Subject: Radio-controlled toy spider for our autumn range

Hello,

We sell novelty toys online and would like a radio-controlled toy spider with its own handset, for children from six. It should be big, black and furry enough to make a parent jump. It drives forward and back and turns left and right on the spot, and its legs must move as it travels. One more button starts a short show of its own. We expect to sell 100,000 a year.

It will be used on wood, tile and laminate, and should manage at least 0.35 m/s. Please run it on 6 V from ordinary AA cells, at 4.5 W, with 40 minutes of play from a set. The handset should use the 27 MHz toy band and reach 7 m across a room. Spider and handset each need an off switch. Both must meet IEC 62115 for electric toys.

For our carton, the spider may take up 340 x 340 mm with its legs at full swing, and 100 mm in height. The handset may be 115 mm wide, 40 mm thick and 320 mm tall over everything. Together, with batteries, they may weigh 600 g.

The spider ships fully assembled, and broken limbs are what we dread most, because every one is a refund and a bad review. It must survive a 1 m drop onto a hard floor. Children will also lift it by one leg, and hold it back or grip its legs while it runs. None of that may break it or make it hot.

We plan to sell it at 30 euros, so it should cost us no more than 9 euros landed, without batteries. How and where it is made is up to you.

Kind regards,
Product manager, toys

**Design reasoning**

**What the limits ask for**

The spider with its cells is budgeted at 350 g and the handset at 130 g. On a 30 mm wheel, 0.35 m/s means 223 rpm. A 1 m drop brings 0.35 x 9.81 x 1 = 3.4 J, mostly onto a leg. Lifting by one leg pulls about 4 N through its root. At 9 euros landed, every extra motor or mould has to earn its place.

**Rolling, with legs for show**

A spider that truly walks needs a second, lifting joint in each of eight legs. With four legs down, each tip carries about 0.9 N up to 147 mm from its pivot, or 130 N mm at the root of a soft leg. So the spider rolls on hidden wheels and its legs only swing, with their tips moulded 12 to 15 mm above the floor.

One motor with a steered wheel would save a motor but could not turn on the spot. Two driven wheels, 63 mm apart, can. The third wheel is a plain one under the head, 93.5 mm ahead of the axle. A swivelling castor has no room: the front leg posts stand on either side, with under 8 mm between their feet, and the wheel is 18 mm across. The fixed wheel therefore skids sideways in turns. It is hard acetal, to skid easily, while the driven wheels have soft tyres.

**Two motors above four cells**

Four AA cells in a flat row are 58 mm wide, but the gear cases stand only 38 mm apart. The cells are therefore stacked two by two. The price is that the deep pair has to go in slantwise, and a ribbon pulls it out.

Two 25 mm motors end to end would not fit between the cases either. They lie above the cells, one 9.5 mm ahead of the axle and one 9.5 mm behind it, and pass each other. Both gearboxes are then the same, turned end for end, so one set of moulds makes both.

**From 9,000 rpm to the floor**

Each 130-size motor gives 1 mN m at 9,000 rpm. Three reductions, 10:25, 10:34 and 10:36, make 30.6 to 1. That gives 294 rpm and 0.46 m/s. With 28 teeth in place of the 25 the axle would push harder, but cells at 1.2 V would drive the spider at only 0.33 m/s. At an assumed 70% efficiency the axle has 1 x 30.6 x 0.7 = 21 mN m running and 79 mN m stalled.

The gears are acetal, module 0.5, and the loose ones turn on 2 mm steel pins. The last pinion is the weak one. At stall its tooth takes 79 / 9 = 8.8 N, which at a root 0.785 mm thick, over the 2 mm in mesh, is 6 x 8.8 x 1.08 / (2 x 0.785²) = 46 MPa. Acetal yields near 65 MPa, so a stall must be short. The sum leaves out the sharp corner at the root and the jolt of a sudden stop. Both have to be worked out before release, and may call for a rounded root or wider teeth.

**Eight legs from two cranks**

A third motor for the legs would cost money and current. Instead, an eccentric on each axle, with 1.5 mm of throw, works a flat slider that reaches forward into the head. Its four pins drive the root levers at 11 mm from their pivots, so each leg swings 6 to 8 degrees each way, 4.9 times a second. Alternate levers are driven on opposite sides of their posts, so neighbours swing against each other. Two lever shapes serve all eight legs.

The rear leg is the heaviest to swing. About 17 g at a 95 mm radius of gyration, at 124 rad/s², needs 19 mN m, or 1.7 N at its pin. Four such legs would ask at most 6.9 N x 1.5 mm = 10 mN m of the axle. That leaves 11 mN m, or about 0.7 N of push at each tyre. Together that is a third of the spider's 4.2 N weight, and rolling on a hard floor takes far less.

**Legs that bend and stay in**

A stiff leg would pass a blow on to its lever and a 3.4 mm post. The legs are therefore solid TPU, 10.4 mm thick at the hip and 6.8 mm at the tip. Hollow legs would save weight but need two halves and a joint, and the 600 g limit allows solid ones. Each has a flatted peg with a barb that snaps into its lever.

The lever's hub is 10.6 mm long with 0.2 mm of play, so the rear tip can drop 147 x 0.2 / 10.6 = 2.8 mm. With bending, I estimate 4 to 6 mm in all, still to be tested.

**Cells, current and a held wheel**

One ABS door closes the battery bay. IEC 62115 wants a tool to open it and a screw that stays with it. The M2 screw has a 1.4 mm neck in a 1.7 mm hole, so its thread cannot fall out.

At rated load the motors take 0.7 A together, or 4.2 W; lamps and receiver bring this to about 4.5 W. A held wheel draws just over 0.7 A, and each motor's resettable fuse trips at 0.7 A. With cells at 1.2 V it draws only about 0.7 x 4.8 / 6 = 0.56 A, which may not trip it. The receiver therefore cuts off a motor that draws over 0.4 A for half a second, until a button is pressed anew; at rated load each draws 0.35 A. It also stops both motors when the cells stay below 4.2 V, where a held wheel still draws 0.7 x 4.2 / 6 = 0.49 A. The price is a sensing resistor for each motor. The slide switch in the belly cuts everything.

**Handset and radio**

Five 11 mm buttons at 16 mm pitch sit over tact switches. A 9 V block lies across the handset and feeds the transmitter. A quarter wave at 27 MHz is 2.8 m, so any aerial here is short; the wire stands 190 mm above the case, inside the height limit. It is spring steel in a PVC sleeve with a blunt cap. The spider's own aerial runs round the abdomen's rim, away from the motors.

**How the pieces are made**

At 100,000 a year nearly everything is injection moulded. The shells are ABS with 1.3 to 1.5 mm walls and part at a level seam, so most features draw straight up or down. Flock goes on shells, legs and fangs afterwards and hides the parting lines. The solid legs cool slowly, which costs mould time.

Gears, levers, sliders and gear cases are acetal, which runs well on steel and, with grease, on itself. Contacts are stamped from brass. Motors, switches, plugs, screws and lamps are bought.

**Building and opening it**

The lower shell is the base. Gearboxes, legs, sliders, retaining plate and receiver all go in from above. The slider's pins are pointed and its fork is flared, so they find levers and crank without careful lining up. The receiver's leads end in two-way plugs, except the soldered aerial. Four screws from below close the body, and the eye leads have a slack loop, so the upper shell can lie beside the lower one.

**Check against the brief**

- Spider size: met, about 300 x 295 mm at full swing and 88 mm high.
- Handset size: met, 100 mm wide, 31.5 mm over the buttons and 283 mm tall.
- Mass: met on paper. The budget is 480 g; adding up the pieces with solid legs gives about 540 g. The spider's share is then 430 g, and its drop brings 0.43 x 9.81 x 1 = 4.2 J.
- Speed: met on fresh cells, 0.46 m/s; not shown for a whole set. At 1.2 V a cell the motor gives 0.8 mN m at 7,200 rpm, and the spider 0.46 x 4.8 / 6 = 0.37 m/s. Under that load it drops below 0.35 m/s at about 1.15 V a cell, or sooner, as the voltage lost in fuse, chokes and bridge is still to be worked out.
- Moving legs: met, 6 to 8 degrees each way. The show on the fifth button: to be tested.
- Turning on the spot: to be tested. I estimate that the skidding front wheel takes half of the tyres' grip. The turn must not set off the 0.4 A cut-off.
- 6 V and 4.5 W: met at rated load.
- 40 minutes: to be tested. It needs 0.75 A x 0.67 h = 0.5 Ah from each cell before it falls to 1.05 V, where the receiver stops the motors. To keep the speed as well, that charge must come before the spider drops below 0.35 m/s; if it doesn't, the first cluster needs fewer teeth, and the idler as many more to keep the motor clear of the cells.
- Off switches: met. 27 MHz and the reach of 7 m: to be tested. All handsets share one frequency, so two spiders in a room will disturb each other.
- IEC 62115: door and screw are designed for it; the toy is to be tested.
- 1 m drop and lifting by a leg: to be tested.
- Held wheels or legs: not met yet, and to be tested. The fuse's margin is thin, so a held wheel depends on the receiver's cut-off, and the motor's warmth after many stalls is to be tested. One lever held fast at mid stroke could put 79 / 1.5 = 53 N on a 3 mm slider pin, 2.1 mm from its thicker root, or 53 x 2.1 / 2.65 = 42 MPa. Near the ends of the stroke it could be more, though a leg held further out bends first. The pin yields at 65 x 2.65 / 2.1 = 82 N, so each crank must slip on its axle well before that, near the ends of the stroke too, yet still swing free legs. Its grip has to be worked out, above the 10 mN m that free legs ask, and its hold, wear and warmth are to be tested.
- Cost: not costed, so the 9 euros stay open until parts, moulds, flocking, assembly and freight are added up, before tooling. Shared motors, twin gearboxes, two lever shapes and solid legs serve it.

The gear cases hang only 3.6 mm above the floor, so this is no toy for carpet.

The model below still lacks the slipping cranks, and I won't release it for tooling until they are in.

design.py (build123d, millimetres) builds the pieces and their assembly, and ends with product, the parts list, where each made piece names the folder of its shop programs. Its other words: bodies: what moves as one, the first standing still; joins: how the copies of a body hold; joints: a tree, each at 0 in the pose drawn; loops: pins that close a linkage; couples: gears, screws, belts and cables; rolls: how it runs on the floor; cables: drawn only; order: each copy with the way it comes from, and how far; show: about six seconds of the product at work; along: threaded on before the wire is fixed; yearly: how many are made in a year; spec: the ratings, loads, sizes and flows of such a product; drives: what moves each axis. Part 1 of 2:

FILE: design.py
"""Black Widow 779: a radio-controlled flocked spider and its handset.

The spider faces -y and its left side is +x. It rolls on two driven wheels and a free one. A crank on each axle works a
slider, which swings the four legs of that side, neighbours against each other.
"""

import functools
import math

from build123d import *


WALL, DOME_WALL, THIN = 1.5, 1.3, 1.4
DRAFT, SKIN_DRAFT = 0.6, 2.0
GRIP, SOFT_GRIP, TYRE_GRIP = 0.04, 0.05, 0.8  # interference on a knurled shaft, round a leg's peg and under a tyre
PILOT_D, CLEAR_D, BOSS_D, PILOT_DEEP = 1.75, 2.5, 4.6, 6.0  # for 2.2 x 6.5 tapping screws
WELL_D, WELL_BORE, WELL_FLOOR, SPIGOT = 7.6, 4.9, 1.6, 1.2

# Shells, legs and fangs are drawn as moulded; 0.5 of flock comes on top
# Body. A bulb is: half width, front y, crown y, rear y, top z, fullness, bottom z, share of its plan that is flat below.
SEAM, BELLY = 24.0, 7.0
FLOOR = BELLY + WALL
ABDOMEN = (51, 24, 64, 119, 87, 2.6, BELLY, 0.66)
HEAD = (35, -47, -12, 32, 58, 2.5, BELLY, 0.70)
SNOUT = (17, -61, -44, -23, 44, 2.6, BELLY, 0.80)
WAIST = (23.5, -8, 38, 64, 42, 3.0, BELLY, 0.86)
SPINNERET = (9, 104, 113, 122, 38, 2.2, 16, 0.45)
BULBS = (ABDOMEN, HEAD, SNOUT, WAIST, SPINNERET)
LIP_H, LIP_T, LIP_LAND, LIP_PLAY, LIP_ROOT, HANDSET_LIP_ROOT = 1.5, 1.1, 1.1, 0.2, 3.7, 9
SHELL_SCREWS = [(0, -47, 29), (0, 22, 32), (35, 92, 44), (-35, 92, 44)]  # x, y, and z of the joint
EYE_X, EYE_Y, EYE_Z, LAMP_HOLE = 6, -55.6, 31, 3.2

# Legs, given for the left side: the mouth and heading of each root lever, then hip, knee, ankle and tip.
ROOT_Z = 18
LEG_ROOTS = [(27, -35, -30), (31, -17, -7), (31, 0.5, 6), (28, 17, 22)]
# Play and sag let the tips hang 4 to 6 lower than they are moulded.
LEG_BENDS = [[(46, -47, 31), (52, -62, 84), (67, -141, 65), (61, -146, 15)],
             [(55, -23, 31), (66, -25, 82), (130, -33, 65), (145, -27, 13)],
             [(53, 3, 30), (64, 15, 81), (131, 40, 65), (141, 42, 12)],
             [(46, 29, 33), (54, 45, 84), (114, 115, 72), (115, 122, 13)]]
LEG_D = (9.0, 9.2, 10.4, 10.0, 8.8, 6.8)  # at root, shoulder, hip, knee, ankle and tip
LEG_BEND_R, LEG_STUB, TIP_R = (11, 14, 13, 19), 4.5, 2.4  # radii at shoulder, hip, knee and ankle
PEG_D, PEG_FLATS, PEG_L = 5.8, 4.4, 8.0
BARB_AT, BARB_L, BARB_H, BARB_ARC = 3.8, 1.8, 0.4, 50
PEG_EYE, PEG_EYE_Z = (5.0, 1.0), -0.9  # the room that the barb gives way into
NOTCH_W, NOTCH_Z, NOTCH_R = 19.6, (12, 28.5), 7
NOTCH_REACH, LOBE_Z = 9, 27  # a notch's depth each side of its lever's mouth; the blunt ends of the lobes between notches
FANG_ROOT = (21, -47.5, 15.5)
FANG_BENDS = [(23.5, -63, 38), (30, -88, 21)]
FANG_D, FANG_BEND_R = (9.8, 9.4, 6.4), 8
FANG_PEG_D, FANG_PEG_FLATS, FANG_PEG_L, FANG_HEAD_L, FANG_SLIT = 4.8, 3.8, 10.5, 2.0, (1.2, 6)

# Leg linkage
NEAR, FAR = 12.5, 23.5  # from a lever's mouth to its two stations: one is the pivot, the other the slot
POST_D, POST_TOP, POST_TIP, POST_FOOT_D, POST_RIB, POST_HOLE = 3.4, 25.1, (2.2, 0.8), 5.6, (1.2, 13), 3.7
PIN_D, PIN_ROOT_D, PIN_END, PIN_TIP = 3.0, 4.0, 17, (1.2, 1.7)
RUN, RUN_FINE = 0.2, 0.15  # play of the linkage, and of gears on steel shafts
BARREL_D, BARREL_L, HUB_D, HUB_FOOT_D, HUB_Z = 8.0, 9.1, 7.0, 6.2, (-6.5, 4.1)
LEVER_W, LEVER_T, SLOT_RUN, SLOT_FLARE = 6.8, 4.0, 2.2, 0.6
THROW, CRANK_D, CRANK_POSE = 1.5, 8.4, 20
SLIDER_Z, SLIDER_T, BLADE_FROM, BLADE_Z = 22.2, 1.8, 18.5, (16, 27.6)
PRONG_W, PRONG_END, FORK_TOP, FORK_FLARE = 3.0, 10.2, 21.3, (1.6, 2.4)
SLIDER_PLAN = [(3.3, -28), (10, -28), (13, -32), (22, -32), (22, 15), (20, 22), (20, 30.5), (14, 30.5), (3.3, 16)]
PLATE_Z, PLATE_T = 24.3, 1.6
PLATE_PLAN = [(10.5, -41.5), (22, -24), (22, 16.5)]  # its left half
PLATE_SCREWS = [(7, -38), (-7, -38), (0, 2)]
FREE_Y, FREE_D, FREE_W, FREE_PIN_L = -31.5, 18, 5, 12

# Gearbox, in its own frame: the axle is the z axis, z = 0 the spider's middle plane, y is up
AXLE_Y, WHEEL_D, RIM_D, SHAFT_D, SHAFT_CHAMFER = 62, 30, 25, 2.0, 0.2
AXLE_Z = WHEEL_D / 2
MODULE, SHIFT, BACKLASH = 0.5, 0.3, 0.1
SMALL_Z, IDLER_Z, FIRST_Z, SECOND_Z, FINAL_Z = 10, 28, 25, 34, 36
RATIO = FIRST_Z * SECOND_Z * FINAL_Z / SMALL_Z ** 3  # 30.6
SECOND_AT = (0, MODULE * (SMALL_Z + FINAL_Z) / 2)
FIRST_AT = (0, SECOND_AT[1] + MODULE * (SMALL_Z + SECOND_Z) / 2)
IDLER_AT = (0, FIRST_AT[1] + MODULE * ((FIRST_Z + IDLER_Z) / 2 - 2 * SHIFT))
MOTOR_RISE = 0.75  # the motor lies so far above its idler, to clear the cells
MOTOR_AT = (-math.sqrt((MODULE * (SMALL_Z + IDLER_Z) / 2) ** 2 - MOTOR_RISE ** 2), IDLER_AT[1] + MOTOR_RISE)
GEAR_PINS = [SECOND_AT, FIRST_AT, IDLER_AT]
GEAR_L, GEAR_FACE, GEAR_HUB_D, GEAR_LAND, PINION_L, PINION_D = 5.0, 2.0, 4.2, 0.2, 3.0, 6.0
CRANK_AT, CRANK_T, CASE_AT, CASE_T, GEAR_PIN_L, AXLE_L = 16.9, 2.0, 19.2, 2.0, 7.4, 17.1
END_FLOAT = 0.2
GATE_R, GATE_GROOVE = 3.5, (2.0, 0.6)  # where a gear is gated on its web; width and depth of the groove for the gate's pip
GEARS_AT = CASE_AT + CASE_T + END_FLOAT
COVER_AT = GEARS_AT + GEAR_L + END_FLOAT
WHEEL_AT, WHEEL_W, TYRE_W, RIDGE_W, RIDGE_H = COVER_AT + CASE_T + 0.4, 5.0, 4.4, 2.0, 0.6
CASE_R, CASE_PLAN = 11.4, [(11.4, 14), (13.2, 23), (13.2, 48), (-19, 48), (-19, 24), (-11.4, 11)]
COVER_SCREWS = [(9.6, 29.3), (-10.6, 18.4)]
FOOT_X, FOOT_W, FOOT_Y, FOOT_SUNK = 16, 5.4, (-3.3, 5), 1.3
MOTOR_D, MOTOR_FLATS, MOTOR_L, MOTOR_CAP, MOTOR_BOSS_D, CUP_L = 20, 15, 25, 2, 6, 16  # 130-size motor
MOTOR_TAG, BOSS_LEAD_IN = (-5, 5.5), 0.4
HOOK_W, HOOK_BARB, HOOK_NOSE, HOOK_AT = 5, 0.7, 2.0, CASE_AT - MOTOR_L - END_FLOAT

# Cell bays: half width, half length inside and over the door's seat, depth
CELL_BAY = (14.7, 26.5, 31.0, 31.2)  # four AA cells, IEC R6
BLOCK_BAY = (13.5, 26.0, 28.9, 19.6)  # one 9 V block, IEC 6LR61
BAY_Y, BAY_WALL, BAY_END, DOOR_T, TAB_W, HOOK_Z = 63, 1.2, 2.9, 1.8, 8, WALL + 0.2
EAR, EAR_D, EAR_T, EAR_SINK = 4.2, 7.2, 3.3, 1.9
# Captive M2 door screws, as IEC 62115 asks: the thread is driven through the door's small hole once, then the neck runs free in it.
DOOR_SCREW_D, DOOR_SCREW_L, NECK_D, NECK_L, NECK_HOLE = 2, 8, 1.4, 4.8, 1.7
INSERT_D, INSERT_L, INSERT_BOSS_D = 3.0, 4, 6.2
INSERT_TOP = EAR_SINK + NECK_L + INSERT_L
RIBBON_W, RIBBON_T = 10, 0.1
CELL_D, CELL_L, CELL_PITCH = 14.3, 50.3, 14.5
SPRING_D, SPRING_WIRE, SPRING_L, SPRING_FREE = 5, 0.5, 4.5, 7.5
CELL_Z = BELLY + DOOR_T + CELL_PITCH / 2
CONTACT_T, CONTACT_W, CONTACT_R, CONTACT_LIP, BAND_W = 0.3, 10.4, 1.5, 1.4, 3.6
TAG_W, TAG_AT, TAG_R, TAG_NECK, TAG_HEAD, TAG_HOLE = 2.4, 5.8, 0.4, 2.0, 3.8, 1.4
PIP_D, PIP_H, LANCE_W, LANCE_L, LANCE_RISE, LANCE_X = 2.6, 0.6, 1.4, 8.0, 4.5, 3.6
CELL_X, CROSS_L, DEEP_Z = CELL_PITCH / 2, CONTACT_W + CELL_PITCH, CELL_Z + CELL_PITCH
CROSS_PIPS, CROSS_LANCE = [(CELL_X, 0), (-CELL_X, 0)], (CELL_X + LANCE_X, 0)
LINK_PIPS, LINK_LANCE, END_LANCE = [(CELL_X, -CELL_X), (-CELL_X, CELL_X)], (CELL_X - LANCE_X, -CELL_X), (LANCE_X, 0)
# Each lance: its wall, front (-1) or rear (1), its x and z, and whether its contact comes from above (1) or below (-1)
LANCES = [(-1, -CROSS_LANCE[0], DEEP_Z, 1), (-1, CROSS_LANCE[0], CELL_Z, -1), (1, LINK_LANCE[0], CELL_Z, 1), (1, CELL_X + LANCE_X, DEEP_Z, 1),
          (1, LANCE_X - CELL_X, CELL_Z, 1)]
GROOVE_W, GROOVE_DEEP = 2.4, 2.2
CONTACT_Y = (CELL_L + SPRING_L + PIP_H) / 2
ROOF_Z = BELLY + CELL_BAY[3] + BAY_WALL

# Electrics
BOARD_T = 1.6
RECEIVER_AT = (0, 88, 45)
RECEIVER_PLAN = [(-30, -6.5), (30, -6.5), (30, 12), (16, 23), (-16, 23), (-30, 12)]
RECEIVER_SCREWS, BOARD_HOLE = [(-13.3, -1.5), (13.3, -1.5)], 2.7
AERIAL_AT, AERIAL_HOLE = (-26, 10.5), 1.0
RECEIVER_SOCKETS = {"cells": (25.5, 3.5), "eyes": (-1.2, -3.2), "left": (6.4, -3.2), "right": (20.2, -3.2)}
SOCKET_SIZE, SOCKET_PITCH, SOCKET_HOLE, PLUG_TOP = (5.9, 4.5, 6.0), 2.0, 0.75, 8.0  # JST PH, two ways
SWITCH_SIZE, KNOB_W, KNOB_L, SWITCH_RUN, SWITCH_PINS = (12.7, 6.7, 6.4), 4.0, 5.0, 2.2, 4.7  # SS-12D10
SWITCH_AT, SWITCH_PLAY = (22.3, 91.5, 10.8), 0.25
LAMP_PITCH, LAMP_LEADS, LAMP_LEAD_HOLE = 2.54, 4.0, 0.9
LEAD_D, LEADS_Z = 1.0, 66  # 26 AWG, laid over the motors
CLIP_T, COMB_Y, COMB_Z = 1.2, 10, 28
AERIAL_INSET, AERIAL_Z, AERIAL_TURNS, AERIAL_CLIPS = 4.2, 21.5, range(-30, 136, 15), (0, 4, 7, 10)

# Handset, in its own frame: x to the right, y up, z out of its face, z = 0 at the seam
HANDSET_AT, HANDSET_TURN = (105, -85, 0), 55
HALF_W, ARCH_Y, HALF_T, CORNER_R, EDGE_R, SIDE_DRAFT = 50, 40, 15, 15, 7.5, 6
PANEL_INSET, PANEL_H = 8.8, 0.7  # the raised face
RIM_Z, FACE_IN = HALF_T - PANEL_H, HALF_T - WALL
BUTTON_D, BUTTON_PITCH, BUTTON_Y, BUTTON_TOP = 11, 16, 52, 16.5
BUTTON_RUN, BUTTON_PLAY, FLANGE_T, KEY_W, KEY_R, KEY_PLAY = 0.25, 0.4, 1.2, 2.4, 8.6, 0.3
BUTTONS = [(x * BUTTON_PITCH, BUTTON_Y + y * BUTTON_PITCH) for x, y in ((0, 1), (0, -1), (-1, 0), (1, 0), (0, 0))]
KEY_TURNS = (45, 225, 135, 315, 45)  # each arrow button is turned the way it points
BUTTON_PLACES = [Pos(x, y, FACE_IN) * Rot(0, 0, turn) for (x, y), turn in zip(BUTTONS, KEY_TURNS)]
PILOT_LAMP_Y, KNOB_ANGLE, KNOB_SEAT = 78, 30, 46.8
COLLAR_D, COLLAR_TOP, SLEEVE_D, ANTENNA_TOP, TIP_D, TIP_L = 9, 98, 4.5, 283, 6.5, 12
ANTENNA_D, ANTENNA_Y, ANTENNA_R, ANTENNA_HOLE, SLEEVE_BORE, TIP_DEEP = 1.2, 83, 2.5, 1.5, 1.3, 9.5
SLEEVE_Y = (ARCH_Y + HALF_W, ANTENNA_TOP - TIP_L + TIP_DEEP)
BLOCK_Y, SNAP_SLOT, TACT_H, TACT_BODY = 24.5, (6.4, 25), 4.3, (6, 6, 3.5)
SENDER_Z = BLOCK_BAY[3] + BAY_WALL - HALF_T
SENDER_PLAN = [(-24, 30), (24, 30), (24, 65.5), (4, 85.5), (-4, 85.5), (-24, 65.5)]
SENDER_SCREWS, SENDER_SOCKET = [(-12, 63.5), (12, 63.5)], (12, 43.5)
HANDSET_SCREWS = [(x, y, 3) for x, y in ((-37, 14), (37, 14), (-31, 61), (31, 61))]

UP = (Align.CENTER, Align.CENTER, Align.MIN)


def tan(degrees):
    return math.tan(math.radians(degrees))


def post(d, at, z0, z1, draft=DRAFT):
    """A round boss or hole from z0 to z1: d across at z1, and wider toward z0 by its draft."""
    plane, high = Plane((at[0], at[1], z0), z_dir=(0, 0, z1 - z0)), abs(z1 - z0)
    return Solid.make_cone(d / 2 + high * tan(draft), d / 2, high, plane) if draft else Solid.make_cylinder(d / 2, high, plane)


def pad(w, l, at, z0, z1, draft=DRAFT):
    """A rectangular pad or pocket from z0 to z1: w by l at z1, and wider toward z0 by its draft."""
    way, more = math.copysign(1, z1 - z0), abs(z1 - z0) * tan(draft)
    corner = Plane((at[0] - w / 2 - more, at[1] + way * (l / 2 + more), z0), x_dir=(1, 0, 0), z_dir=(0, -way, 0))
    return Solid.make_wedge(w + 2 * more, abs(z1 - z0), l + 2 * more, more, more, w + more, l + more, corner)


def pilot(at, mouth, bottom):
    """The cored hole for a tapping screw, true to size where the thread grips."""
    return post(PILOT_D - 2 * (abs(bottom - mouth) - 2.5) * tan(DRAFT), at, mouth, bottom)


def pointed(d, at, z0, z1, tip, draft=DRAFT):
    """A post that runs on past z1 in a cone; tip is the cone's small diameter and its length."""
    return post(d, at, z0, z1, draft).fuse(Solid.make_cone(d / 2, tip[0] / 2, tip[1], Plane((*at, z1), z_dir=(0, 0, z1 - z0))))


def pair(at, pitch):
    return [(at[0] - pitch / 2, at[1]), (at[0] + pitch / 2, at[1])]


def flatted(d, flats, plane):
    """A circle with two flats square to its x axis."""
    with BuildSketch(plane) as face:
        Circle(d / 2)
        Rectangle(flats, d + 1, mode=Mode.INTERSECT)
    return face.sketch


# ---------------------------------------------------------------- Body shells

def ring(bulb, share, inset, z):
    """A level section of a bulb: its plan, shrunk toward the crown to that share and set in."""
    half, front, crown, rear = bulb[:4]
    y0, y1 = crown + (front - crown) * share + inset, crown + (rear - crown) * share - inset
    turns = [k * math.pi / 12 for k in range(24)]
    points = [Vector((half * share - inset) * math.sin(a), (y0 + y1) / 2 + (y1 - y0) / 2 * math.cos(a), z) for a in turns]
    return Wire(Edge.make_spline(points, periodic=True, parameters=list(range(25))))


@functools.cache
def dome(bulb, wall=0.0):
    """A bulb above the seam; with a wall, the room in it."""
    high, n, rings = bulb[4] - SEAM - wall, bulb[5], []
    for k in range(15):
        a = math.radians(88 * k / 14)
        r = (math.cos(a) ** n + math.sin(a) ** n) ** (-1 / n)
        share = r * math.cos(a) * (1 - tan(SKIN_DRAFT) * r * math.sin(a) * high / bulb[0])
        rings.append(ring(bulb, share, wall * share, SEAM + high * r * math.sin(a)))
    return Solid.make_loft(rings)


@functools.cache
def bowl(bulb, wall=0.0):
    """A bulb below the seam, flat underneath; with a wall, the room in it."""
    deep, last, rings = SEAM - bulb[6] - wall, math.radians(70), []
    for k in range(9):
        sink = math.sin(last * k / 8) / math.sin(last)
        share = 1 - (1 - bulb[7]) * (0.85 * (1 - math.cos(last * k / 8)) / (1 - math.cos(last)) + 0.15 * sink)
        rings.append(ring(bulb, share, wall * (1 - 0.4 * (k / 8) ** 2), SEAM - deep * sink))
    return Solid.make_loft(rings)


def lip_plan(outer, inner, run_out, z):
    """The two arcs of the abdomen's half-lap, between two insets from its rim."""
    half, front, _, rear = ABDOMEN[:4]
    with BuildSketch(Plane.XY.offset(z)) as plan:
        with Locations((0, (front + rear) / 2)):
            Ellipse(half - outer, (rear - front) / 2 - outer)
            Ellipse(half - inner, (rear - front) / 2 - inner, mode=Mode.SUBTRACT)
            Rectangle(2 * half + 2, rear - front - 14 + 2 * run_out, mode=Mode.INTERSECT)
    return plan.sketch


def root_place(k, side=1, swing=0.0):
    """The mouth of lever k, its x axis along the leg, swung about its post."""
    x, y, heading = LEG_ROOTS[k]
    reach = NEAR if k % 2 else FAR
    return Pos(side * x, y, ROOT_Z) * Rot(0, 0, 90 + side * (heading - 90)) * Pos(-reach, 0, 0) * Rot(0, 0, side * swing) * Pos(reach, 0, 0)


def station(k, reach, side=1):
    """The point in plan that lies so far behind the mouth of lever k, at mid stroke."""
    return tuple((root_place(k, side) * Pos(-reach, 0, 0)).position)[:2]


POSTS = [station(k, NEAR if k % 2 else FAR) for k in range(4)]
SLIDER_PINS = [station(k, FAR if k % 2 else NEAR) for k in range(4)]


@functools.cache
def leg_notches():
    """The scalloped openings that the legs swing in, widest at the seam. Those of a side run together, over a level sill and under blunt lobes."""
    low, top = NOTCH_Z[0] - ROOT_Z, NOTCH_Z[1] - ROOT_Z
    seam, half = SEAM - ROOT_Z, NOTCH_W / 2
    with BuildPart() as notch:
        with BuildSketch(Plane.YZ.offset(-NOTCH_REACH)):
            with BuildLine():
                Polyline((-half + 0.8, low), (half - 0.8, low), (half, seam), (half - 3.5, top), (3.5 - half, top), (-half, seam), close=True)
            make_face()
            fillet(vertices().group_by(Axis.Y)[0], NOTCH_R)
            fillet(vertices().group_by(Axis.Y)[-1], NOTCH_R)
        extrude(amount=2 * NOTCH_REACH)
    with BuildPart() as between:
        with BuildSketch(Plane.XY.offset(NOTCH_Z[0])):
            Polygon(*(station(k, -NOTCH_REACH) for k in range(4)), *(station(k, NOTCH_REACH) for k in reversed(range(4))), align=None)
            mirror(about=Plane.YZ)
        extrude(amount=LOBE_Z - NOTCH_Z[0], dir=(0, 0, 1))
    return [root_place(k, side) * notch.part for side in (1, -1) for k in range(4)] + list(between.solids())


def well(at, z0, joint):
    """A screw well that rises from z0 to meet a boss at the joint."""
    return post(WELL_D, at, z0, joint + SPIGOT)


def well_bore(at, z0, joint):
    """The room for a screw's head and shank, from outside."""
    return [post(WELL_BORE, at, z0 - 1, joint - WELL_FLOOR), post(CLEAR_D, at, joint - WELL_FLOOR, joint, 0)]


def well_seat(at, joint):
    """The socket in a well that centres the other half's boss."""
    return post(BOSS_D + 0.3, at, joint + SPIGOT, joint, 8)


def bay_block(bay):
    """The outside of a cell bay, the plinth over its door and the boss of its screw; z = 0 is the outer face, the door's tab points to -y."""
    half_w, half_in, half_l, deep = bay
    ear, wide = (0, half_l + EAR), 2 * (half_w + BAY_WALL)
    return [pad(wide, 2 * (half_in + BAY_END), (0, 0), 1, deep + BAY_WALL),
            pad(wide + 2 * (deep - DOOR_T) * tan(DRAFT), 2 * half_l + 1.2, (0, 0), 1, DOOR_T + BAY_WALL),
            pad(EAR_D + 1.7, EAR, (0, half_l + 1), 1.2, DOOR_T + BAY_WALL),
            post(EAR_D + 2.9, ear, 1.2, EAR_T + BAY_WALL), post(INSERT_BOSS_D, ear, 1.2, INSERT_TOP)]


def bay_room(bay):
    """The inside of a cell bay, with the recesses for its door, ear and tab."""
    half_w, half_in, half_l, deep = bay
    ear = (0, half_l + EAR)
    return [pad(2 * half_w, 2 * half_in, (0, 0), -1, deep), pad(2 * half_w + 0.7, 2 * half_l - 1.2, (0, 0), -1, DOOR_T, 1),
            pad(EAR_D - 0.7, EAR + 1, (0, ear[1] - (EAR + 1) / 2), -1, DOOR_T, 1), post(EAR_D + 0.5, ear, -1, EAR_T, 1),
            post(DOOR_SCREW_D + 0.3, ear, EAR_T, INSERT_TOP - INSERT_L), pad(TAB_W + 0.6, 4, (0, 1.4 - half_l), -1, 4, 1)]


def insert_seat(bay):
    """The door screw's insert is set from inside, on a shoulder that takes the screw's pull."""
    return post(INSERT_D, (0, bay[2] + EAR), INSERT_TOP, INSERT_TOP - INSERT_L, 0)


def contact_slot(end, x, wide, z0, z1):
    """A T-slot in the bay's front (-1) or rear (1) wall, open at z0: a slit for the contact, and the gap between the lips that hold it."""
    y = BAY_Y + end * (CONTACT_Y + CONTACT_T / 2)
    return [pad(wide - 0.1, CONTACT_T - GRIP, (x, y), z0, z1), pad(wide - 2 * CONTACT_LIP, 2.4, (x, y - end * 1.15), z0, z1)]


def lance_grooves(comes, z0):
    """Grooves, open at z0, behind the contacts that come from the other side; a lance springs into its groove and stands against the closed end."""
    return [pad(GROOVE_W, GROOVE_DEEP, (x, BAY_Y + end * (CONTACT_Y + 0.2 + GROOVE_DEEP / 2)), z0, z + way * (LANCE_L / 2 + 0.2))
            for end, x, z, way in LANCES if way == comes]


def groove_ribs():
    """The ribs outside the bay's end walls that the grooves run in."""
    tops = [(end, x, z + LANCE_L / 2 + 0.2 + BAY_WALL if way > 0 else ROOF_Z) for end, x, z, way in LANCES]
    return [pad(GROOVE_W + 2 * BAY_WALL, GROOVE_DEEP, (x, BAY_Y + end * (CONTACT_Y + 0.2 + GROOVE_DEEP / 2 + BAY_WALL)), FLOOR, top)
            for end, x, top in tops]


def slots_from_below():
    """The outer cross contact's slot, ways for the cells' plus ends, with a sill for the contact above each, and grooves for four lances."""
    below, low = BELLY - 1, CELL_Z - CONTACT_W / 2
    ways = [contact_slot(end, x, wide, below, z)[1] - pad(wide / 3, 2, (x, BAY_Y + end * (CONTACT_Y + 0.7)), z + 1, below - 1)
            for end, x, wide, z in ((-1, 0, CROSS_L, low + CELL_PITCH), (1, CELL_X, CONTACT_W, low))]
    return [*contact_slot(-1, 0, CROSS_L, below, low + CONTACT_W), *ways, *lance_grooves(1, below)]


def slots_from_above():
    """Slots for the deep cross contact, the link and the end contacts, with ways for their springs and tags; the outer lance's groove."""
    above, low = ROOF_Z + 1, CELL_Z - CONTACT_W / 2
    slots = [*contact_slot(-1, 0, CROSS_L, above, low + CELL_PITCH), *contact_slot(1, 0, CELL_PITCH, above, CELL_Z + BAND_W / 2)]
    for x, z, end in ((CELL_X, DEEP_Z, -1), (-CELL_X, CELL_Z, 1)):
        slots += [*contact_slot(1, x, CONTACT_W, above, low),
                  pad(TAG_W + 0.3, 4, (x, BAY_Y + CONTACT_Y + 1.5), above, z + TAG_AT + TAG_R - 0.1),
                  pad(SPRING_D + 0.6, SPRING_FREE, (x, BAY_Y + end * (CONTACT_Y - SPRING_FREE / 2 - 0.5)), above, ROOF_Z - BAY_WALL - 0.5)]
    return slots + lance_grooves(-1, above)


def aerial_way():
    """The corners of the aerial's way round the inside of the abdomen's rim."""
    half, front, _, rear = ABDOMEN[:4]
    a, b = half - AERIAL_INSET, (rear - front) / 2 - AERIAL_INSET
    return [Vector(a * math.sin(turn), (front + rear) / 2 + b * math.cos(turn), AERIAL_Z) for turn in map(math.radians, AERIAL_TURNS)]


def aerial_clips():
    """The places of the forked ribs that hold the aerial: x along the wire, y toward the wall."""
    corners = aerial_way()
    return [Plane((corners[k] + corners[k + 1]) / 2, x_dir=corners[k + 1] - corners[k], z_dir=(0, 0, 1)).location for k in AERIAL_CLIPS]


def gearbox_place(side):
    """The frame of the left (1) or right (-1) gearbox: the two are alike, turned end for end."""
    return Plane((0, AXLE_Y, AXLE_Z), x_dir=(0, side, 0), z_dir=(side, 0, 0)).location


GEARBOX_SCREWS = [(side * (CASE_AT + FOOT_W / 2), AXLE_Y + end * FOOT_X, AXLE_Z + FOOT_Y[0]) for side in (1, -1) for end in (1, -1)]
FANG_PEG_END = FANG_ROOT[0] - FANG_PEG_L


def fang_hole(side, length=8.0):
    bottom = Plane.YZ.shift_origin((0, *FANG_ROOT[1:])).offset(side * FANG_PEG_END)
    return Solid.extrude(flatted(FANG_PEG_D - SOFT_GRIP, FANG_PEG_FLATS - SOFT_GRIP, bottom).face(), (side * length, 0, 0))


def eye_hole(side, length=8.0):
    return Solid.make_cylinder(LAMP_HOLE / 2, length, Plane((side * EYE_X, EYE_Y + 0.5, EYE_Z), z_dir=(0, -1, 0)))


def belly_openings():
    """Where the gearboxes, the wheels and the switch's knob come through."""
    cuts = [pad(FREE_W + 0.8, FREE_D + 1.2, (0, FREE_Y), 16, BELLY - 1, 1), pad(KNOB_W + 0.8, KNOB_W + SWITCH_RUN + 0.8, SWITCH_AT, 12, BELLY - 1, 1)]
    for side in (1, -1):
        cuts.append(pad(WHEEL_AT - CASE_AT + 0.3, 2 * CASE_R - 2, (side * (WHEEL_AT + CASE_AT - 0.3) / 2, AXLE_Y), 12, BELLY - 1, 1))
        cuts.append(pad(WHEEL_W + 1.6, WHEEL_D + 1, (side * (WHEEL_AT + WHEEL_W / 2), AXLE_Y), 16, BELLY - 1, 1))
    return cuts


def belly_rooms():
    """All that is open from below: the cell bay, its contact slots and the screw wells."""
    rooms = [Pos(0, BAY_Y, BELLY) * cut for cut in bay_room(CELL_BAY)] + slots_from_below()
    return rooms + [cut for x, y, z in SHELL_SCREWS + GEARBOX_SCREWS for cut in well_bore((x, y), BELLY, z)]


def make_upper_shell():
    with BuildPart() as room:
        add([dome(bulb, DOME_WALL) for bulb in BULBS])
        add([post(BOSS_D, (x, y), z + 30, z) for x, y, z in SHELL_SCREWS], mode=Mode.SUBTRACT)
        add([pad(4.6, 8, (x, EYE_Y - 4), EYE_Z + 14, EYE_Z - 3) for x in (-EYE_X, EYE_X)], mode=Mode.SUBTRACT)  # lamp seats
    with BuildPart() as shell:
        add([dome(bulb) for bulb in BULBS])
        add(room.part, mode=Mode.SUBTRACT)
        extrude(lip_plan(LIP_LAND, WALL + 1, 0.3, SEAM), LIP_H + 0.2, mode=Mode.SUBTRACT)
        add([pilot((x, y), z, z + PILOT_DEEP + 3) for x, y, z in SHELL_SCREWS], mode=Mode.SUBTRACT)
        add([*leg_notches(), eye_hole(1), eye_hole(-1)], mode=Mode.SUBTRACT)
    return shell.part


def make_lower_shell():
    switch_w, switch_l = SWITCH_SIZE[1] + SWITCH_PLAY, SWITCH_SIZE[0] + SWITCH_PLAY
    with BuildPart() as room:
        add([bowl(bulb, WALL) for bulb in BULBS])
        add([well((x, y), BELLY, z) for x, y, z in SHELL_SCREWS], mode=Mode.SUBTRACT)
        add([pad(FOOT_W + 2.6, BOSS_D + 2.6, (x, y), BELLY, z + FOOT_SUNK) for x, y, z in GEARBOX_SCREWS], mode=Mode.SUBTRACT)
        add([place * pad(CLIP_T, 7, (0, 1.5), BELLY - AERIAL_Z, 2) for place in aerial_clips()], mode=Mode.SUBTRACT)
        add(pad(switch_w + 2.4, switch_l + 2.4, SWITCH_AT, BELLY, SWITCH_AT[2] + 4), mode=Mode.SUBTRACT)
        add([pad(8, 7, (side * (FANG_PEG_END + 4.2), FANG_ROOT[1]), BELLY, FANG_ROOT[2] + 3.6) for side in (1, -1)], mode=Mode.SUBTRACT)
    with BuildPart() as shell:
        add([bowl(bulb) for bulb in BULBS])
        add(room.part, mode=Mode.SUBTRACT)
        add(leg_notches(), mode=Mode.SUBTRACT)
        extrude(lip_plan(LIP_LAND + LIP_PLAY, LIP_LAND + LIP_PLAY + LIP_T, 0, SEAM - LIP_ROOT), LIP_ROOT + LIP_H, taper=DRAFT)
        add([well((x, y), SEAM, z) for x, y, z in SHELL_SCREWS])
        add([Pos(0, BAY_Y, BELLY) * block for block in bay_block(CELL_BAY)] + groove_ribs())
        # ribbed posts of the levers, bosses of the retaining plate and the receiver, saddles of the free wheel
        posts = [(side * x, y) for side in (1, -1) for x, y in POSTS]
        add([post(POST_FOOT_D, at, FLOOR - 0.5, ROOT_Z + HUB_Z[0]) for at in posts])
        add([pointed(POST_D, at, FLOOR, POST_TOP, POST_TIP) for at in posts])
        add([pad(*POST_RIB, at, FLOOR - 0.4, FLOOR + 2.4) for at in posts])
        board = [(RECEIVER_AT[0] + x, RECEIVER_AT[1] + y) for x, y in RECEIVER_SCREWS]
        add([post(BOSS_D, at, FLOOR - 0.5, PLATE_Z) for at in PLATE_SCREWS] + [post(BOSS_D, at, ROOF_Z - 0.5, RECEIVER_AT[2]) for at in board])
        add(pad(FREE_PIN_L + 3, SHAFT_D + 3.2, (0, FREE_Y), FLOOR - 0.5, FREE_D / 2 + 3))
        add([pilot(at, PLATE_Z, FLOOR + 3) for at in PLATE_SCREWS] + [pilot(at, RECEIVER_AT[2], RECEIVER_AT[2] - PILOT_DEEP) for at in board],
            mode=Mode.SUBTRACT)
        add([well_seat((x, y), z) for x, y, z in SHELL_SCREWS] + [Pos(0, BAY_Y, BELLY) * insert_seat(CELL_BAY)], mode=Mode.SUBTRACT)
        # pockets that locate the gear cases' feet, and the aerial's notches
        add([pad(FOOT_W + RUN, BOSS_D + RUN, (x, y), z + FOOT_SUNK, z, 10) for x, y, z in GEARBOX_SCREWS], mode=Mode.SUBTRACT)
        add([place * pad(CLIP_T + 1, LEAD_D, (0, 0), 2.2, -LEAD_D / 2) for place in aerial_clips()], mode=Mode.SUBTRACT)
        add(pad(FREE_PIN_L + 0.3, SHAFT_D + 0.2, (0, FREE_Y), FREE_D / 2 + 3, (FREE_D - SHAFT_D) / 2), mode=Mode.SUBTRACT)
        add(pad(switch_w, switch_l, SWITCH_AT, SWITCH_AT[2] + 4, SWITCH_AT[2]), mode=Mode.SUBTRACT)
        add([*belly_openings(), fang_hole(1), fang_hole(-1)], mode=Mode.SUBTRACT)
        add(belly_rooms(), mode=Mode.SUBTRACT)
        add(slots_from_above(), mode=Mode.SUBTRACT)
    return shell.part


def door(bay):
    """A bay's door, in the bay's frame: a hooked tab at one end, an ear with a sunk, captive screw at the other."""
    half_w, _, half_l, _ = bay
    ear = (0, half_l + EAR)
    with BuildPart() as part:
        with BuildSketch():
            RectangleRounded(2 * half_w + 0.2, 2 * half_l - 1.6, 0.8)
            with Locations((0, half_l + 1)):
                Rectangle(EAR_D - 1.2, 6)
            with Locations((0, 1.8 - half_l)):
                Rectangle(TAB_W, 4)
        extrude(amount=DOOR_T)
        with BuildSketch(Plane.YZ):
            with Locations((-half_l, HOOK_Z)):
                Polygon((1.2, 0), (1.1, THIN), (-1.7, THIN), (-2.2, THIN - 0.5), (-2.2, 0), align=None)
        extrude(amount=TAB_W / 2, both=True)
        add(post(EAR_D, ear, 0, EAR_T))
        add([post(WELL_BORE, ear, 0, EAR_SINK), post(NECK_HOLE, ear, EAR_SINK, EAR_T, 0)], mode=Mode.SUBTRACT)
    return part.part


def make_cell_door():
    return door(CELL_BAY)


# ---------------------------------------------------------------- Legs and their linkage

def limb(points, sizes, bend):
    """A round, tapering limb through points, sizes across at each, with rounded bends and a blunt tip."""
    with BuildLine() as line:
        FilletPolyline(points, radius=bend)
    across, lengths = Vector(0.15, 1, 0.1), []
    for k, edge in enumerate(line.edges().sort_by(line.wire())):
        way = edge % 0
        start = Plane(edge @ 0, x_dir=across - way * way.dot(across), z_dir=way)
        r0, r1 = sizes[(k + 1) // 2] / 2, sizes[k // 2 + 1] / 2
        if k % 2:
            lengths.append(Solid.revolve(Face(Wire.make_circle(r0, start)), math.degrees(edge.length / edge.radius),
                                         Axis(edge.arc_center, way.cross(edge % 1))))
        else:
            lengths.append(Solid.make_cone(r0, r1, edge.length, start))
    tip = lengths[-1].faces().filter_by(GeomType.PLANE).sort_by_distance(points[-1])[0]
    return lengths[0].fuse(*lengths[1:-1], lengths[-1].fillet(TIP_R, tip.edges()))


def leg_path(k, side):
    """The centre line of a leg, in the frame of its lever."""
    bends = [(root_place(k).inverse() * Pos(point)).position for point in LEG_BENDS[k]]
    return [(0, 0, 0), (LEG_STUB, 0, 0), *((p.X, side * p.Y, p.Z) for p in bends)]


def leg(k, side):
    body, r = limb(leg_path(k, 1), LEG_D, LEG_BEND_R), PEG_D / 2
    with BuildPart() as part:
        extrude(flatted(PEG_D, PEG_FLATS, Plane.YZ), -PEG_L)
        chamfer(faces().sort_by(Axis.X)[0].edges(), 0.4)
        with BuildSketch(Plane.XZ.rotated((-BARB_ARC / 2, 0, 0))):  # a barb, which catches in the lever's window
            with Locations((-BARB_AT, -r)):
                Polygon((0, 0.3), (-BARB_L, 0.3), (-BARB_L, 0.05), (-0.4, -BARB_H), (0, -BARB_H), align=None)
        revolve(axis=Axis.X, revolution_arc=BARB_ARC)
        with BuildSketch(Plane.XZ):  # an eye, which leaves the barb on a springy bridge
            with Locations((-BARB_AT - BARB_L / 2, PEG_EYE_Z)):
                SlotOverall(*PEG_EYE)
        extrude(amount=PEG_FLATS, both=True, mode=Mode.SUBTRACT)
        add(body)
        if side < 0:
            mirror(about=Plane.XZ, mode=Mode.REPLACE)
    return part.part


def make_left_front_leg():
    return leg(0, 1)


def make_left_second_leg():
    return leg(1, 1)


def make_left_third_leg():
    return leg(2, 1)


def make_left_rear_leg():
    return leg(3, 1)


def make_right_front_leg():
    return leg(0, -1)


def make_right_second_leg():
    return leg(1, -1)


def make_right_third_leg():
    return leg(2, -1)


def make_right_rear_leg():
    return leg(3, -1)


def fang_path(side):
    """The centre line of a fang, from the middle of its root."""
    return [(side * (x - FANG_ROOT[0]), y - FANG_ROOT[1], z - FANG_ROOT[2]) for x, y, z in (FANG_ROOT, *FANG_BENDS)]


def fang(side):
    body = limb(fang_path(1), FANG_D, FANG_BEND_R)
    with BuildPart() as part:
        # a barbed head on a split peg, which springs out behind the boss
        add(Solid.make_cone(FANG_PEG_D / 2 + 0.3, FANG_PEG_D / 2 - 0.7, FANG_HEAD_L, Plane((-FANG_PEG_L, 0, 0), z_dir=(-1, 0, 0))))
        Box(4 * FANG_PEG_L, FANG_PEG_FLATS, 2 * FANG_PEG_D, mode=Mode.INTERSECT)
        extrude(flatted(FANG_PEG_D, FANG_PEG_FLATS, Plane.YZ), -FANG_PEG_L)
        add(Pos(-FANG_PEG_L - FANG_HEAD_L, 0, 0) * Rot(0, 90, 0) * pad(FANG_SLIT[0], FANG_PEG_D, (0, 0), 0, FANG_SLIT[1], 1), mode=Mode.SUBTRACT)
        Sphere(FANG_D[0] / 2 + 0.15, rotation=(0, 90, 0))
        add(body)
        if side < 0:
            mirror(about=Plane.YZ, mode=Mode.REPLACE)
    return part.part


def make_left_fang():
    return fang(1)


def make_right_fang():
    return fang(-1)


def lever_socket():
    """The socket for a leg's peg, with its lead-in."""
    bore = Solid.extrude(flatted(PEG_D - SOFT_GRIP, PEG_FLATS - SOFT_GRIP, Plane.YZ).face(), (-PEG_L - 0.2, 0, 0))
    return bore.fuse(Solid.make_cone(PEG_D / 2 + 0.1, PEG_FLATS / 2 - 0.4, 1.0, Plane((0, 0, 0), z_dir=(-1, 0, 0))))


def lever(pivot, slot):
    """A leg's root lever: a socket with a window for the peg's barb, a long hub that tapers with its post, and a flared slot for the slider's pin."""
    socket, tail, (low, top) = lever_socket(), max(pivot, slot + SLOT_RUN / 2), HUB_Z
    with BuildPart() as part:
        with BuildSketch(Plane.YZ):
            Circle(BARREL_D / 2)
        extrude(amount=-BARREL_L - (SLOT_FLARE if pivot < slot else 0))
        with BuildSketch():
            with Locations((-(tail + NEAR - 2) / 2, 0)):
                SlotCenterToCenter(tail - NEAR + 2, LEVER_W)
        extrude(amount=LEVER_T / 2, both=True)
        with BuildSketch(Plane.XZ):
            with Locations((-pivot, 0)):
                Polygon((0, low), (HUB_FOOT_D / 2, low), (HUB_D / 2 + 0.1, 0), (HUB_D / 2, top), (0, top), align=None)
        revolve(axis=Axis((-pivot, 0, 0), (0, 0, 1)))
        add(post(POST_D + RUN, (-pivot, 0), low, POST_TOP - ROOT_Z), mode=Mode.SUBTRACT)
        chamfer(edges().filter_by(GeomType.CIRCLE).filter_by(lambda e: e.is_closed and e.radius < POST_FOOT_D / 2), 0.25)
        with BuildSketch():
            with Locations((-slot, 0)):
                SlotCenterToCenter(SLOT_RUN, PIN_D + RUN)
        extrude(amount=LEVER_T, both=True, mode=Mode.SUBTRACT)
        with BuildSketch(Plane.XY.offset(LEVER_T / 2)):
            with Locations((-slot, 0)):
                SlotCenterToCenter(SLOT_RUN, PIN_D + RUN + 2 * SLOT_FLARE)
        extrude(amount=-SLOT_FLARE - 0.1, taper=45, mode=Mode.SUBTRACT)
        add(socket, mode=Mode.SUBTRACT)
        add(pad(BARB_L + 0.2, 3.1, (-BARB_AT - BARB_L / 2, 0), -BARREL_D / 2, -1), mode=Mode.SUBTRACT)
    return part.part


def make_slotted_lever():
    return lever(FAR, NEAR)


def make_tailed_lever():
    return lever(NEAR, FAR)


def slider(side):
    """At mid stroke: a plate that the posts guide, four pointed pins for the levers, and a blade with a flared fork for the crank."""
    gap, (low, top), start = (CRANK_D + RUN) / 2, BLADE_Z, BLADE_FROM - AXLE_Y
    prong, middle = gap + PRONG_W, (CRANK_AT + CRANK_T / 2, AXLE_Y / 2)
    jaw = [(gap - 1.2, FORK_TOP), (gap - 0.05, FORK_TOP - 1.2), (gap + 0.03, PRONG_END + FORK_FLARE[1]), (gap + FORK_FLARE[0], PRONG_END),
           (prong, PRONG_END)]
    with BuildPart() as part:
        with BuildSketch(Plane.YZ.offset(CRANK_AT - 1)):
            with Locations((AXLE_Y, 0)):
                Polygon((start, SLIDER_Z), (start + 2, SLIDER_Z), (start + 7, low), (-prong - 2.5, low), *((-y, z) for y, z in jaw[::-1]), *jaw,
                        (prong + 3, SLIDER_Z), (prong, top), (start + 6, top), (start, SLIDER_Z + SLIDER_T), align=None)
        extrude(amount=CRANK_T + 2)
        drafted = [pad(CRANK_T - 2 * abs(end - SLIDER_Z) * tan(DRAFT), 2 * AXLE_Y, middle, SLIDER_Z, end) for end in (PRONG_END - 1, top + 1)]
        add(drafted[0] + drafted[1], mode=Mode.INTERSECT)
        with BuildSketch(Plane.XY.offset(SLIDER_Z)):
            Polygon(*SLIDER_PLAN, align=None)
            fillet(vertices(), 2)
            with Locations(*POSTS):
                SlotCenterToCenter(2 * THROW + 0.6, POST_HOLE, rotation=90, mode=Mode.SUBTRACT)
        extrude(amount=SLIDER_T)
        add([post(PIN_ROOT_D, at, SLIDER_Z, ROOT_Z + LEVER_T / 2 + 0.3, 0) for at in SLIDER_PINS])
        add([pointed(PIN_D, at, SLIDER_Z, PIN_END, PIN_TIP, 0) for at in SLIDER_PINS])
        if side < 0:
            mirror(about=Plane.YZ, mode=Mode.REPLACE)
    return part.part


def make_left_slider():
    return slider(1)


def make_right_slider():
    return slider(-1)


def make_retaining_plate():
    """Keeps sliders and levers on their posts; its two fingers keep the free wheel's pin in its saddles, and its comb holds the eyes' leads."""
    with BuildPart() as part:
        with BuildSketch(Plane.XY.offset(PLATE_Z)):
            Polygon(*PLATE_PLAN, *((-x, y) for x, y in PLATE_PLAN[::-1]), align=None)
            fillet(vertices(), 3)
            with Locations(*[(side * x, y) for side in (1, -1) for x, y in POSTS]):
                Circle(POST_HOLE / 2, mode=Mode.SUBTRACT)
            with Locations(*PLATE_SCREWS):
                Circle(CLEAR_D / 2, mode=Mode.SUBTRACT)
        extrude(amount=PLATE_T)
        fingers = [(side * (FREE_W + FREE_PIN_L + 1) / 4, FREE_Y) for side in (1, -1)]
        add([pad(2.2, SHAFT_D - 0.1, at, PLATE_Z, (FREE_D + SHAFT_D) / 2 + RUN_FINE) for at in fingers])
        add(pad(LAMP_PITCH + LEAD_D + 2 * CLIP_T, CLIP_T, (EYE_X, COMB_Y), PLATE_Z + PLATE_T, COMB_Z + 2))
        add([pad(LEAD_D, CLIP_T + 1, at, COMB_Z + 2, COMB_Z - LEAD_D / 2) for at in pair((EYE_X, COMB_Y), LAMP_PITCH)], mode=Mode.SUBTRACT)
    return part.part


def make_free_wheel():
    r, w = FREE_D / 2, FREE_W / 2
    with BuildPart() as part:
        with BuildSketch(Plane.XZ):
            with BuildLine():
                Polyline((r - 1, w), (r - 2.4, w), (r - 2.6, 0.8), (2.7, 0.8), (2.5, w), ((SHAFT_D + 0.2) / 2, w), ((SHAFT_D + 0.2) / 2, 0))
                mirror(about=Plane.XZ)
                ThreePointArc((r - 1, w), (r, 0), (r - 1, -w))
            make_face()
        revolve(axis=Axis.Z)
    return part.part


# ---------------------------------------------------------------- Gearbox

def teeth(z, plane=Plane.XY, tip=None):
    """Involute teeth, 20 degrees, one on the x axis. Pinions are shifted out; wheels are shifted in and take the backlash."""
    shift, thin, addendum, flare = (SHIFT, 0, 0.9, 0) if z == SMALL_Z else (-SHIFT, BACKLASH, 1.0, 0.1)
    pitch = MODULE * z / 2
    base, root, tip = pitch * math.cos(math.radians(20)), pitch + MODULE * (shift - 1.25), tip or pitch + MODULE * (shift + addendum)
    involute = lambda r: math.sqrt((r / base) ** 2 - 1) - math.acos(base / r) if r > base else 0
    half = lambda r: (math.pi / 2 + 2 * shift * tan(20)) / z - thin / (2 * pitch) + involute(pitch) - involute(r)
    at = lambda r, k, way: Vector(r, 0).rotate(Axis.Z, math.degrees(2 * math.pi * k / z + way * half(r)))
    foot = lambda k, way: at(root, k, way).rotate(Axis.Z, way * math.degrees(flare / root))
    flank, outline = (base, (base + tip) / 2, tip), []
    for k in range(z):
        outline += [Edge.make_line(foot(k, -1), at(base, k, -1)), Edge.make_three_point_arc(*(at(r, k, -1) for r in flank)),
                    Edge.make_line(at(tip, k, -1), at(tip, k, 1)),
                    Edge.make_three_point_arc(*(at(r, k, 1) for r in flank[::-1])), Edge.make_line(at(base, k, 1), foot(k, 1)),
                    Edge.make_line(foot(k, 1), foot(k + 1, -1))]
    return plane * Face(Wire(outline))


def gear(z, bore, cluster=False):
    """A wheel on a hub, or with a pinion in place of the hub."""
    with BuildPart() as part:
        extrude(teeth(z, Plane.XY.offset(GEAR_LAND)), GEAR_FACE, dir=(0, 0, 1))
        add(post(GEAR_HUB_D, (0, 0), 0, 1 if cluster else GEAR_L, 0))
        if cluster:
            extrude(teeth(SMALL_Z, Plane.XY.offset(GEAR_L)), GEAR_L - GEAR_LAND - GEAR_FACE, dir=(0, 0, -1))
        add(post(bore, (0, 0), 0, GEAR_L, 0), mode=Mode.SUBTRACT)
        chamfer(edges().filter_by(GeomType.CIRCLE).filter_by(lambda e: e.is_closed and abs(e.radius - bore / 2) < 0.01), 0.2)
    return part.part


def make_first_cluster():
    return gear(FIRST_Z, SHAFT_D + RUN_FINE, True)


def make_second_cluster():
    return gear(SECOND_Z, SHAFT_D + RUN_FINE, True)


def make_idler():
    return gear(IDLER_Z, SHAFT_D + RUN_FINE)


def make_axle_gear():
    return gear(FINAL_Z, SHAFT_D - GRIP)


def make_pinion():
    """Pressed on the bare motor; its tips pass through the gear case's bore."""
    with BuildPart() as part:
        extrude(teeth(SMALL_Z, tip=PINION_D / 2), PINION_L, dir=(0, 0, 1))
        add(post(SHAFT_D - GRIP, (0, 0), 0, PINION_L, 0), mode=Mode.SUBTRACT)
        chamfer(edges().filter_by(GeomType.CIRCLE).filter_by(lambda e: e.is_closed), 0.2)
    return part.part


def case_plan(z, inset=0.0):
    with BuildSketch(Plane.XY.offset(z)) as plan:
        with BuildLine():
            Polyline((CASE_R, 0), *CASE_PLAN, (-CASE_R, 0))
            ThreePointArc((-CASE_R, 0), (0, -CASE_R), (CASE_R, 0))
        make_face()
        fillet(vertices().filter_by(lambda v: v.Y > 1), 5)
        if inset:
            offset(amount=-inset)
    return plan.sketch


def foot_hole(end, length=PILOT_DEEP + 1):
    """The pilot hole in a foot of the gear case, from its bottom outward."""
    return Solid.make_cylinder(PILOT_D / 2, length, Plane((end * FOOT_X, FOOT_Y[0] + PILOT_DEEP, CASE_AT + FOOT_W / 2), z_dir=(0, -1, 0)))


def hook_window():
    """The room that the mould's pin leaves between the tray's floor and the barb of the motor's hook."""
    return pad(2.5, HOOK_W + 0.4, (MOTOR_AT[0] - MOTOR_FLATS / 2 + 1, MOTOR_AT[1]), CASE_AT + CASE_T, HOOK_AT)


def motor_hook():
    """A springy arm that runs on from the cup's flat, and snaps behind the motor's end."""
    nose, inner = HOOK_AT - HOOK_NOSE, MOTOR_AT[0] - MOTOR_FLATS / 2 + HOOK_BARB
    thick = HOOK_BARB + WALL - (CASE_AT - nose) * tan(DRAFT)
    with BuildPart() as hook:
        add(pad(thick, HOOK_W, (inner - thick / 2, MOTOR_AT[1]), CASE_AT - CUP_L, nose))
        with BuildSketch(Plane.XZ.offset(-MOTOR_AT[1])):
            with Locations((inner, nose)):
                Polygon((-1, 0), (0.2, 0), (0.2, HOOK_NOSE), align=None)
        extrude(amount=HOOK_W, both=True, mode=Mode.SUBTRACT)
    return hook.part


def gate_groove(at, face, way):
    """The ring that the pip of a gear's gate runs in, round the land that its hub bears on."""
    wide, floor = GATE_GROOVE[0], face + way * GATE_GROOVE[1]
    return post(2 * GATE_R + wide, at, face, floor, 10) - post(2 * GATE_R - wide, at, floor, face, 10)

def make_gear_case():
    """A tray for the gears, with the motor's cup and hook behind it."""
    inside, hook = CASE_AT + CASE_T, motor_hook()
    pin_seat = GEARS_AT + (GEAR_L - GEAR_PIN_L) / 2 - RUN_FINE
    with BuildPart() as part:
        extrude(case_plan(CASE_AT), COVER_AT - CASE_AT, taper=DRAFT)
        extrude(case_plan(COVER_AT, THIN), inside - COVER_AT, taper=DRAFT, mode=Mode.SUBTRACT)
        add([post(BOSS_D, at, inside, COVER_AT) for at in COVER_SCREWS])
        for end in (1, -1):  # a foot, tied to the tray by a web and a rib
            tie, clear = end * (CASE_R + FOOT_X - 2.4) / 2, FOOT_Y[0] + FOOT_SUNK + 0.3
            add([pad(BOSS_D, FOOT_Y[1] - FOOT_Y[0] - 0.1, (end * FOOT_X, sum(FOOT_Y) / 2), CASE_AT, CASE_AT + FOOT_W),
                 pad(4.6, FOOT_Y[1] - clear - 0.3, (tie, (FOOT_Y[1] + clear - 0.3) / 2), CASE_AT, inside),
                 pad(4.2, THIN, (tie, FOOT_Y[1] - 1), CASE_AT, CASE_AT + FOOT_W - 0.4)])
        behind = Plane((*MOTOR_AT, CASE_AT), x_dir=(1, 0, 0), z_dir=(0, 0, -1))
        mouth = Plane((*MOTOR_AT, CASE_AT - CUP_L))
        extrude(flatted(MOTOR_D + 2 * WALL, MOTOR_FLATS + 2 * WALL, behind), CUP_L, taper=DRAFT)
        extrude(flatted(MOTOR_D + 0.6, MOTOR_FLATS + 0.6, mouth), CUP_L, taper=DRAFT, mode=Mode.SUBTRACT)
        add(hook)
        add([hook_window(), post(MOTOR_BOSS_D + RUN_FINE, MOTOR_AT, CASE_AT, CASE_AT + BOSS_LEAD_IN, 45)], mode=Mode.SUBTRACT)
        add([post(MOTOR_BOSS_D + RUN_FINE, MOTOR_AT, CASE_AT, inside, 0), post(SHAFT_D + RUN_FINE, (0, 0), CASE_AT, inside, 0), foot_hole(1),
             foot_hole(-1)], mode=Mode.SUBTRACT)
        add([post(SHAFT_D + 0.04, at, inside, pin_seat, 0) for at in GEAR_PINS] + [pilot(at, COVER_AT, COVER_AT - PILOT_DEEP) for at in COVER_SCREWS],
            mode=Mode.SUBTRACT)
        add([gate_groove(at, inside, -1) for at in ((0, 0), FIRST_AT, IDLER_AT)], mode=Mode.SUBTRACT)
    return part.part


def make_gear_cover():
    """Centred on the three gear pins."""
    pin_seat = GEARS_AT + (GEAR_L + GEAR_PIN_L) / 2 + RUN_FINE
    with BuildPart() as part:
        extrude(case_plan(COVER_AT), CASE_T, taper=2)
        add([post(SHAFT_D + 0.04, at, COVER_AT, pin_seat, 6) for at in GEAR_PINS], mode=Mode.SUBTRACT)
        holes = [(SHAFT_D + RUN_FINE, (0, 0)), (SHAFT_D + 0.8, MOTOR_AT), *((CLEAR_D, at) for at in COVER_SCREWS)]
        add([post(d, at, COVER_AT, COVER_AT + CASE_T, 0) for d, at in holes], mode=Mode.SUBTRACT)
        add(gate_groove(SECOND_AT, COVER_AT, 1), mode=Mode.SUBTRACT)
    return part.part


def shaft(length):
    with BuildPart() as part:
        Cylinder(SHAFT_D / 2, length, align=UP)
        chamfer(edges().filter_by(GeomType.CIRCLE), SHAFT_CHAMFER)
    return part.part


def make_gear_pin():
    return shaft(GEAR_PIN_L)


def make_axle():
    """Knurled under the crank, the gear and the wheel."""
    return shaft(AXLE_L)


def make_crank():
    """An eccentric, its throw along +y."""
    with BuildPart() as part:
        with BuildSketch():
            with Locations((0, THROW)):
                Circle(CRANK_D / 2)
            Circle((SHAFT_D - GRIP) / 2, mode=Mode.SUBTRACT)
        extrude(amount=CRANK_T)
        chamfer(edges().filter_by(GeomType.CIRCLE), 0.2)
    return part.part


def ridge(r, middle):
    """The ring on a rim of radius r that keeps its tyre on, as corners of a section."""
    return [(r, middle - RIDGE_W / 2), (r + RIDGE_H, middle - RIDGE_W / 2 + RIDGE_H), (r + RIDGE_H, middle + RIDGE_W / 2 - RIDGE_H),
            (r, middle + RIDGE_W / 2)]


def make_wheel():
    r, bore = RIM_D / 2, (SHAFT_D - GRIP) / 2
    with BuildPart() as part:
        with BuildSketch(Plane.XZ):
            Polygon((bore + 0.2, 0), (r - 0.3, 0), (r, 0.3), *ridge(r, WHEEL_W / 2), (r, WHEEL_W - 0.3), (r - 0.3, WHEEL_W), (r - 1.3, WHEEL_W),
                    (r - 1.4, THIN), (2.5, THIN), (2.4, WHEEL_W), (bore, WHEEL_W), (bore, 0.2), align=None)
        revolve(axis=Axis.Z)
    return part.part


def make_tyre():
    r, bore = WHEEL_D / 2, (RIM_D - TYRE_GRIP) / 2
    with BuildPart() as part:
        with BuildSketch(Plane.XZ):
            Polygon((bore, 0), (r, 0), (r, TYRE_W), (bore, TYRE_W), *ridge(bore, TYRE_W / 2)[::-1], align=None)
            fillet(vertices().group_by(Axis.X)[-1], 0.9)
        revolve(axis=Axis.Z)
    return part.part


# ---------------------------------------------------------------- Contacts and boards

def pip(at, z):
    """A contact's pip, standing on the face at z, or the pit under it."""
    return Solid.make_cone(PIP_D / 2 + PIP_H, PIP_D / 2, PIP_H, Plane((*at, z)))


def contact(plan, pips, lance):
    """A plate with pips in front, for the cells and their springs, and a lance behind; it goes into its slot toward -y."""
    with BuildPart() as part:
        extrude(plan, CONTACT_T)
        add([pip(at, CONTACT_T) for at in pips])
        add([pip(at, 0) for at in pips] + [pad(LANCE_W, LANCE_L, lance, 0, CONTACT_T, 0)], mode=Mode.SUBTRACT)
        with Locations(Pos(lance[0], lance[1] - LANCE_L / 2, CONTACT_T / 2) * Rot(-LANCE_RISE, 0, 0) * Pos(0, -0.1, 0)):
            Box(LANCE_W - 0.1, LANCE_L + 0.1, CONTACT_T, align=(Align.CENTER, Align.MIN, Align.CENTER))
    return part.part


def link_corners():
    """Two square pads, corner to corner, and the band between them."""
    near, far, band = CELL_X - CONTACT_W / 2, CELL_X + CONTACT_W / 2, BAND_W / math.sqrt(2)
    one_pad = [(near, -near - band), (near, -far), (far, -far), (far, -near), (near + band, -near)]
    return one_pad + [(-x, -y) for x, y in one_pad]


def make_link_contact():
    with BuildSketch() as plan:
        Polygon(*link_corners(), align=None)
        fillet(vertices(), CONTACT_R)
    return contact(plan.sketch, LINK_PIPS, LINK_LANCE)


def make_cross_contact():
    with BuildSketch() as plan:
        RectangleRounded(CROSS_L, CONTACT_W, CONTACT_R)
    return contact(plan.sketch, CROSS_PIPS, CROSS_LANCE)


def make_end_contact():
    """Its tag is bent back through the bay's wall; the tag's head takes the lead and keeps the plate against the wall."""
    with BuildSketch() as plan:
        RectangleRounded(CONTACT_W, CONTACT_W, CONTACT_R)
        Rectangle(TAG_W, TAG_AT, align=(Align.CENTER, Align.MIN))
    plate = contact(plan.sketch, [(0, 0)], END_LANCE)
    with BuildPart() as part:
        add(plate)
        revolve(faces().sort_by(Axis.Y)[-1], Axis((0, TAG_AT, -TAG_R), (-1, 0, 0)), 90)
        with BuildSketch(Plane.XZ.offset(-TAG_AT - TAG_R)):
            with Locations((0, -TAG_R)):
                Rectangle(TAG_W, TAG_NECK, align=(Align.CENTER, Align.MAX))
            with Locations((0, -TAG_NECK - TAG_HEAD / 2)):
                RectangleRounded(TAG_HEAD, TAG_HEAD, 0.5)
                Circle(TAG_HOLE / 2, mode=Mode.SUBTRACT)
        extrude(amount=-CONTACT_T)
    return part.part


def make_cell_spring():
    with BuildPart() as part:
        with BuildSketch():
            Circle(SPRING_D / 2)
            Circle(SPRING_D / 2 - SPRING_WIRE, mode=Mode.SUBTRACT)
        extrude(amount=SPRING_L)
    return part.part


def board(plan, holes):
    with BuildPart() as part:
        with BuildSketch():
            Polygon(*plan, align=None)
            for d, places in holes:
                with Locations(*places):
                    Circle(d / 2, mode=Mode.SUBTRACT)
        extrude(amount=BOARD_T)
    return part.part


def make_receiver_board():
    pins = [pin for at in RECEIVER_SOCKETS.values() for pin in pair(at, SOCKET_PITCH)]
    return board(RECEIVER_PLAN, [(BOARD_HOLE, RECEIVER_SCREWS), (SOCKET_HOLE, pins), (AERIAL_HOLE, [AERIAL_AT])])
